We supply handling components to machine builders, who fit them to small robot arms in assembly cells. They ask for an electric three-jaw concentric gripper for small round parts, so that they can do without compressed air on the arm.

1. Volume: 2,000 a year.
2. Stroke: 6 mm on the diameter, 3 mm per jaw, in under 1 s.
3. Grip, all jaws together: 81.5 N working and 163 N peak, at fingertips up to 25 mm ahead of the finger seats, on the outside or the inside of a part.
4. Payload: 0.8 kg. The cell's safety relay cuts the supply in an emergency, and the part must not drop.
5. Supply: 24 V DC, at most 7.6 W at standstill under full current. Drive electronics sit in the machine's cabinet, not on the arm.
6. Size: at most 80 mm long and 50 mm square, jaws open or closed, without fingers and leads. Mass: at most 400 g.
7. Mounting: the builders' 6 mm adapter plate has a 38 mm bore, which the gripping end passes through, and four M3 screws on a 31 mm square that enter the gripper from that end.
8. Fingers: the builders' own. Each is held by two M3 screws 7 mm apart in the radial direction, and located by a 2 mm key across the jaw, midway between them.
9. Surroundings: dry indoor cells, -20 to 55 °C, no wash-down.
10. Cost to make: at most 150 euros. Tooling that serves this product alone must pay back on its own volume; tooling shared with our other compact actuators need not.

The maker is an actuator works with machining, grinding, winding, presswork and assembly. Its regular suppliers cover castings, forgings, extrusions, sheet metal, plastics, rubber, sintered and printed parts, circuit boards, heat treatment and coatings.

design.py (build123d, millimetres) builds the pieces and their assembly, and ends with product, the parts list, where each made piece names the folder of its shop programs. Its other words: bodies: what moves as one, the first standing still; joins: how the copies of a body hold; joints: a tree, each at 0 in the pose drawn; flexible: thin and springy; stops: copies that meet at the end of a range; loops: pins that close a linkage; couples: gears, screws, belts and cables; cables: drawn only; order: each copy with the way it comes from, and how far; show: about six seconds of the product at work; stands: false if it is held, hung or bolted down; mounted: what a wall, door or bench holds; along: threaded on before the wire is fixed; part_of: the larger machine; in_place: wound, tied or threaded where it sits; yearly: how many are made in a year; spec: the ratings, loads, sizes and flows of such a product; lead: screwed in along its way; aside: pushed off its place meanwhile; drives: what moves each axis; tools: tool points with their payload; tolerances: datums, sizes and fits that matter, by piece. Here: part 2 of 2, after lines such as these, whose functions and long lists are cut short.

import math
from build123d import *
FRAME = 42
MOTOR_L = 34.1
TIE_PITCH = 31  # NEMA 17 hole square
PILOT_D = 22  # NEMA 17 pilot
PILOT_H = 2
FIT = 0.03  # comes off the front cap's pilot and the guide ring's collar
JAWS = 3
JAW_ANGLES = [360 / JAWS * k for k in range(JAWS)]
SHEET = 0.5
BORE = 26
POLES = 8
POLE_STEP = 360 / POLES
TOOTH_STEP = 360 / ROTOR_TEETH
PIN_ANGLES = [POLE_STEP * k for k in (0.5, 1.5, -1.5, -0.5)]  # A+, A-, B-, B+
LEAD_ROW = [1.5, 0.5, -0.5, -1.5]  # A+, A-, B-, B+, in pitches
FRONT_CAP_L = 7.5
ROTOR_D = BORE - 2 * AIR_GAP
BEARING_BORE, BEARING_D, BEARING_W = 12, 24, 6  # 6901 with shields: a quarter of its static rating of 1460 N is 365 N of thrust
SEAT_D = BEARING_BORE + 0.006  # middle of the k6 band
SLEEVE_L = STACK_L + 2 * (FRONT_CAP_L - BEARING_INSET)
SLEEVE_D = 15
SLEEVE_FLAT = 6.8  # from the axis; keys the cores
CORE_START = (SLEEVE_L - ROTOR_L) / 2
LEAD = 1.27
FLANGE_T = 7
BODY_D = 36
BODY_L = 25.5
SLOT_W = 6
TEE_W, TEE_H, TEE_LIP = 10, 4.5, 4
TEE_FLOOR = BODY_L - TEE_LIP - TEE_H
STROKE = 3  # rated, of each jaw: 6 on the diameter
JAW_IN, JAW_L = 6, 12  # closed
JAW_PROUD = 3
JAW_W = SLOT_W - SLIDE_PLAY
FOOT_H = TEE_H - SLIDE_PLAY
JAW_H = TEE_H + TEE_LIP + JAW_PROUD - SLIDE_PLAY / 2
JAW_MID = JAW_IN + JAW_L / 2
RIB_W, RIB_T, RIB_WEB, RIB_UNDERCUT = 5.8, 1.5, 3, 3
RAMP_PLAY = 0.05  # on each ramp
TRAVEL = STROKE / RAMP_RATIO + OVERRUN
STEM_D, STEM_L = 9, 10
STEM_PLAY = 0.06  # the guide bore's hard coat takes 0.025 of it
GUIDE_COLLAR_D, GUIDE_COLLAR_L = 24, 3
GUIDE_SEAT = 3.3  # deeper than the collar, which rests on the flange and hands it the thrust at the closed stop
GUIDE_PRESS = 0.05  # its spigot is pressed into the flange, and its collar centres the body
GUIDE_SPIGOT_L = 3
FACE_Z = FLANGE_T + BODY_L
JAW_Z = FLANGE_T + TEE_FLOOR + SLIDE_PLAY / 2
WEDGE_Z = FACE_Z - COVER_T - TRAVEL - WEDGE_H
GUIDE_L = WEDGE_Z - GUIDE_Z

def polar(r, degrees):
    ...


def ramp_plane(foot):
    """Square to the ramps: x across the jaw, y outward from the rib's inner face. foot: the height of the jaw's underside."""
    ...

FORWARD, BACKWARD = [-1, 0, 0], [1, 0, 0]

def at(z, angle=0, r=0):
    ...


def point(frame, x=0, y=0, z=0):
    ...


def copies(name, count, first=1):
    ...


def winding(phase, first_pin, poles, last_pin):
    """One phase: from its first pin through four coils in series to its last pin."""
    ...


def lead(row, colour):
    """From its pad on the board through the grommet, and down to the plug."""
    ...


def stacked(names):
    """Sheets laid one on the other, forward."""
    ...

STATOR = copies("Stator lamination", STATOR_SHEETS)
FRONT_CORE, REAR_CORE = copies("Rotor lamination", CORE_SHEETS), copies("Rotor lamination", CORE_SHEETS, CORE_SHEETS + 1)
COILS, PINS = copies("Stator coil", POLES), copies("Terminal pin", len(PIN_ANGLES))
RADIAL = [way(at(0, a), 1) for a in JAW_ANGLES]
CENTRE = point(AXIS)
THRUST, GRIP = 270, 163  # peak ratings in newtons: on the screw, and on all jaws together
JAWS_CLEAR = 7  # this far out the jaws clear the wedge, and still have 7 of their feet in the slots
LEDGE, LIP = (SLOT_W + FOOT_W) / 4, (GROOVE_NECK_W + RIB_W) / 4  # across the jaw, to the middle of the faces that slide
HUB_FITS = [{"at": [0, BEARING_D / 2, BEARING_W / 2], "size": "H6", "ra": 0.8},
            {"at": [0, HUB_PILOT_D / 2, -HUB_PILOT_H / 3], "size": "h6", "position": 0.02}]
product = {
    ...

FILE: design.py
    # Supply: an outside bipolar chopper on 24 V, 2 A, whose supply the cell's safety relay cuts. There is no brake, encoder or sensor.
    # The driver sets the grip by its current, homes at a quarter of the thrust, and halves the current at rest (1.2 W): the thread locks itself.
    # Phase A, 0.8 A, 3.8 ohm: plug way 1, red lead, board, pin 1, coils 1, 7, 5 and 3, pin 2, board, red-white lead, plug way 2.
    # Phase B, 0.8 A, 3.8 ohm: plug way 4, green lead, board, pin 4, coils 2, 4, 6 and 8, pin 3, board, green-white lead, plug way 3.
    "cables": [
        *[lead(row, colour) for row, colour in zip(LEAD_ROW, ("red", "#f0a0a0", "#a8dca8", "green"))],
        *winding("A", PIN_ANGLES[0], [-2 * k * POLE_STEP for k in range(POLES // 2)], PIN_ANGLES[1] - 360),
        *winding("B", PIN_ANGLES[3], [(2 * k + 1) * POLE_STEP for k in range(POLES // 2)], PIN_ANGLES[2] + 360),
    ],
    "order": [
        {"group": "stator", "steps": [
            *stacked(STATOR),
            {"put": ["Insulator-1"], "from": FORWARD, "travel": 15},
            {"put": ["Insulator-2"], "from": BACKWARD, "travel": 15},
            {"put": PINS, "from": BACKWARD, "travel": 10},
            {"put": COILS, "in_place": "wound"},
            {"put": ["Terminal board-1"], "from": BACKWARD, "travel": 10},
            {"put": ["Grommet-1"], "from": [0, 1, 0], "travel": 10}]},
        {"group": "rotor", "steps": [
            {"put": ["Rotor sleeve-1"]},
            {"put": ["Drive nut-1"], "from": FORWARD, "travel": 18},
            *[{"put": [name], "from": BACKWARD, "travel": 25} for name in [*FRONT_CORE, "Rotor magnet-1", *REAR_CORE]],
            {"put": ["Bearing inner ring-1", "Bearing outer ring-1"], "from": FORWARD, "travel": 10},
            {"put": ["Bearing inner ring-2", "Bearing outer ring-2"], "from": BACKWARD, "travel": 10}]},
        {"group": "spindle", "steps": [
            {"put": ["Lead screw-1"]},
            {"put": ["Lock nut-1"], "from": FORWARD, "travel": 12},
            {"put": ["Wedge-1"], "from": FORWARD, "travel": 12}]},
        {"group": "motor", "steps": [
            {"put": ["Flange-1"]},
            {"put": ["Guide ring-1"], "from": FORWARD, "travel": 8},
            {"put": ["Front cap-1"], "from": BACKWARD, "travel": 8},
            {"put": ["@stator"], "from": BACKWARD, "travel": 15},
            {"put": ["@rotor"], "from": BACKWARD, "travel": 34},
            {"put": ["Rear cap-1"], "from": BACKWARD, "travel": 12},
            {"put": copies("Tie screw", 4), "from": BACKWARD, "travel": 42},
            {"put": ["Wave washer-1"], "from": BACKWARD, "travel": 8},
            {"put": ["Preload ring-1"], "from": BACKWARD, "travel": 8},  # the motor is shut now, and is set and tested without the head
            {"put": ["@spindle"], "from": FORWARD, "travel": 52, "lead": LEAD, "at": CENTRE}]},
        {"put": ["Body-1"]},
        {"put": ["Dowel-1"], "from": BACKWARD, "travel": 8},
        *[{"put": [f"Jaw-{k + 1}"], "from": RADIAL[k], "travel": 20} for k in range(JAWS)],
        # The jaws wait outside the wedge. Once the body screws are in, the motor runs the wedge 9.4 forward, each jaw in turn is pushed
        # 2 in under its rib (0.8 more or less will do), and the wedge draws them home; the lanes keep ribs and grooves in line
        {"put": ["@motor"], "from": BACKWARD, "travel": 24, "aside": {f"Jaw-{k + 1}": [JAWS_CLEAR * v for v in RADIAL[k]] for k in range(JAWS)}},
        {"put": copies("Body screw", JAWS), "from": FORWARD, "travel": 34},
        {"put": ["Cover-1"], "from": FORWARD, "travel": 8},
        {"put": copies("Cover screw", JAWS), "from": FORWARD, "travel": 10},
        {"put": ["Plug-1"], "from": [0, 1, 0], "travel": 10},
    ],
    "show": [{"move": {"wedge": round(TRAVEL, 3)}, "seconds": 1.5}, {"move": {"wedge": 0}, "seconds": 1.5},
             {"move": {"wedge": round(TRAVEL, 3)}, "seconds": 1}, {"move": {"wedge": 1}, "seconds": 1}, {"move": {"wedge": 0}, "seconds": 1}],
    "spec": {"size": [MOTOR_L + FACE_Z + JAW_PROUD, FRAME, FRAME], "grams": 360, "volts": 24, "watts": 7.6, "celsius": [-20, 55],
             "mates": [["Flange-1", f"holes {TIE_PITCH}"]],
             "work": [{"drive": "wedge", "by": "motor", "out": "jaw 1", "travel": STROKE, "newtons": share * GRIP / JAWS, "rated": share * THRUST}
                      for share in (1 / 2, 1)],  # working and peak
             "loads": [{"on": "Jaw-1", "newtons": GRIP / JAWS, "way": RADIAL[0], "at": point(at(JAW_Z), JAW_IN, 0, JAW_H - 1)}]},
    "tolerances": {
        "Flange": {"general": "ISO 2768-mK", "datums": [[0, FRAME / 2 - 2, 0], [0, PILOT_D / 2, FLANGE_T / 2]],
                   "features": [{"at": [0, PILOT_D / 2, FLANGE_T / 2], "size": "H7"}]},
        "Guide ring": {"general": "ISO 2768-mK", "features": [
            {"at": [(PILOT_D + GUIDE_PRESS) / 2, 0, GUIDE_SPIGOT_L / 2], "size": "h6"},
            {"at": [(GUIDE_COLLAR_D - FIT) / 2, 0, GUIDE_SPIGOT_L + 1], "size": "h7", "position": 0.02},
            {"at": [STEM_D / 2, 0, GUIDE_L - 2], "size": "H7", "position": 0.02, "ra": 0.8}]},
        # Each jaw is ground to match its slot, and marked
        "Body": {"general": "ISO 2768-mK", "datums": [[0, BODY_D / 2 - 2, 0], [0, GUIDE_COLLAR_D / 2, GUIDE_SEAT / 2]], "features": [
            {"at": [0, GUIDE_COLLAR_D / 2, GUIDE_SEAT / 2], "size": "H7"},
            *[{"at": point(Rot(0, 0, a), JAW_MID, y, z), "place": 0.01, "ra": 0.8} for a in JAW_ANGLES for y, z in (
                (LEDGE, TEE_FLOOR), (LEDGE, TEE_FLOOR + TEE_H), (SLOT_W / 2, BODY_L - TEE_LIP / 2), (-SLOT_W / 2, BODY_L - TEE_LIP / 2))]]},
        "Jaw": {"general": "ISO 2768-fH", "datums": [[JAW_MID, 0, 0]], "features": [
            {"at": [JAW_MID, LEDGE, FOOT_H], "place": 0.005, "ra": 0.4},
            *[{"at": [JAW_MID, side * JAW_W / 2, FOOT_H + TEE_LIP / 2], "place": 0.005, "ra": 0.4} for side in (-1, 1)],
            *[{"at": point(ramp_plane(0).location, LIP, y, -2), "place": 0.02, "ra": 0.8} for y in (-RAMP_PLAY, RIB_T + RAMP_PLAY)]]},
        "Wedge": {"general": "ISO 2768-fH", "features": [
            {"at": [(STEM_D - STEM_PLAY) / 2, 0, -STEM_L / 2], "size": "h6", "ra": 0.4},
            *[{"at": point(Rot(0, 0, a) * ramp_plane(JAW_Z - WEDGE_Z).location, LIP, y, 0), "place": 0.02, "ra": 0.8} for a in JAW_ANGLES for y in (0, RIB_T)]]},
        "Rotor sleeve": {"general": "ISO 2768-mK", "features": [
            *[{"at": [0, SEAT_D / 2, z], "size": "js6", "ra": 0.8} for z in (BEARING_W / 2, SLEEVE_L - BEARING_W / 2)],
            {"at": [0, SLEEVE_D / 2, SLEEVE_L / 2], "size": "h7", "position": 0.02},
            {"at": [SLEEVE_FLAT, 0, CORE_START], "place": 0.02}]},
        "Rotor lamination": {"features": [{"at": [*polar(ROTOR_D / 2, 3 / 4 * TOOTH_STEP), SHEET / 2], "size": "h6"}]},
        "Stator lamination": {"features": [{"at": [BORE / 2, 0, SHEET / 2], "size": "H6"}]},
        "Front cap": {"features": [*HUB_FITS, {"at": [0, (PILOT_D - FIT) / 2, FRONT_CAP_L + PILOT_H / 2], "size": "h7"}]},
        "Rear cap": {"features": HUB_FITS},
    },
}
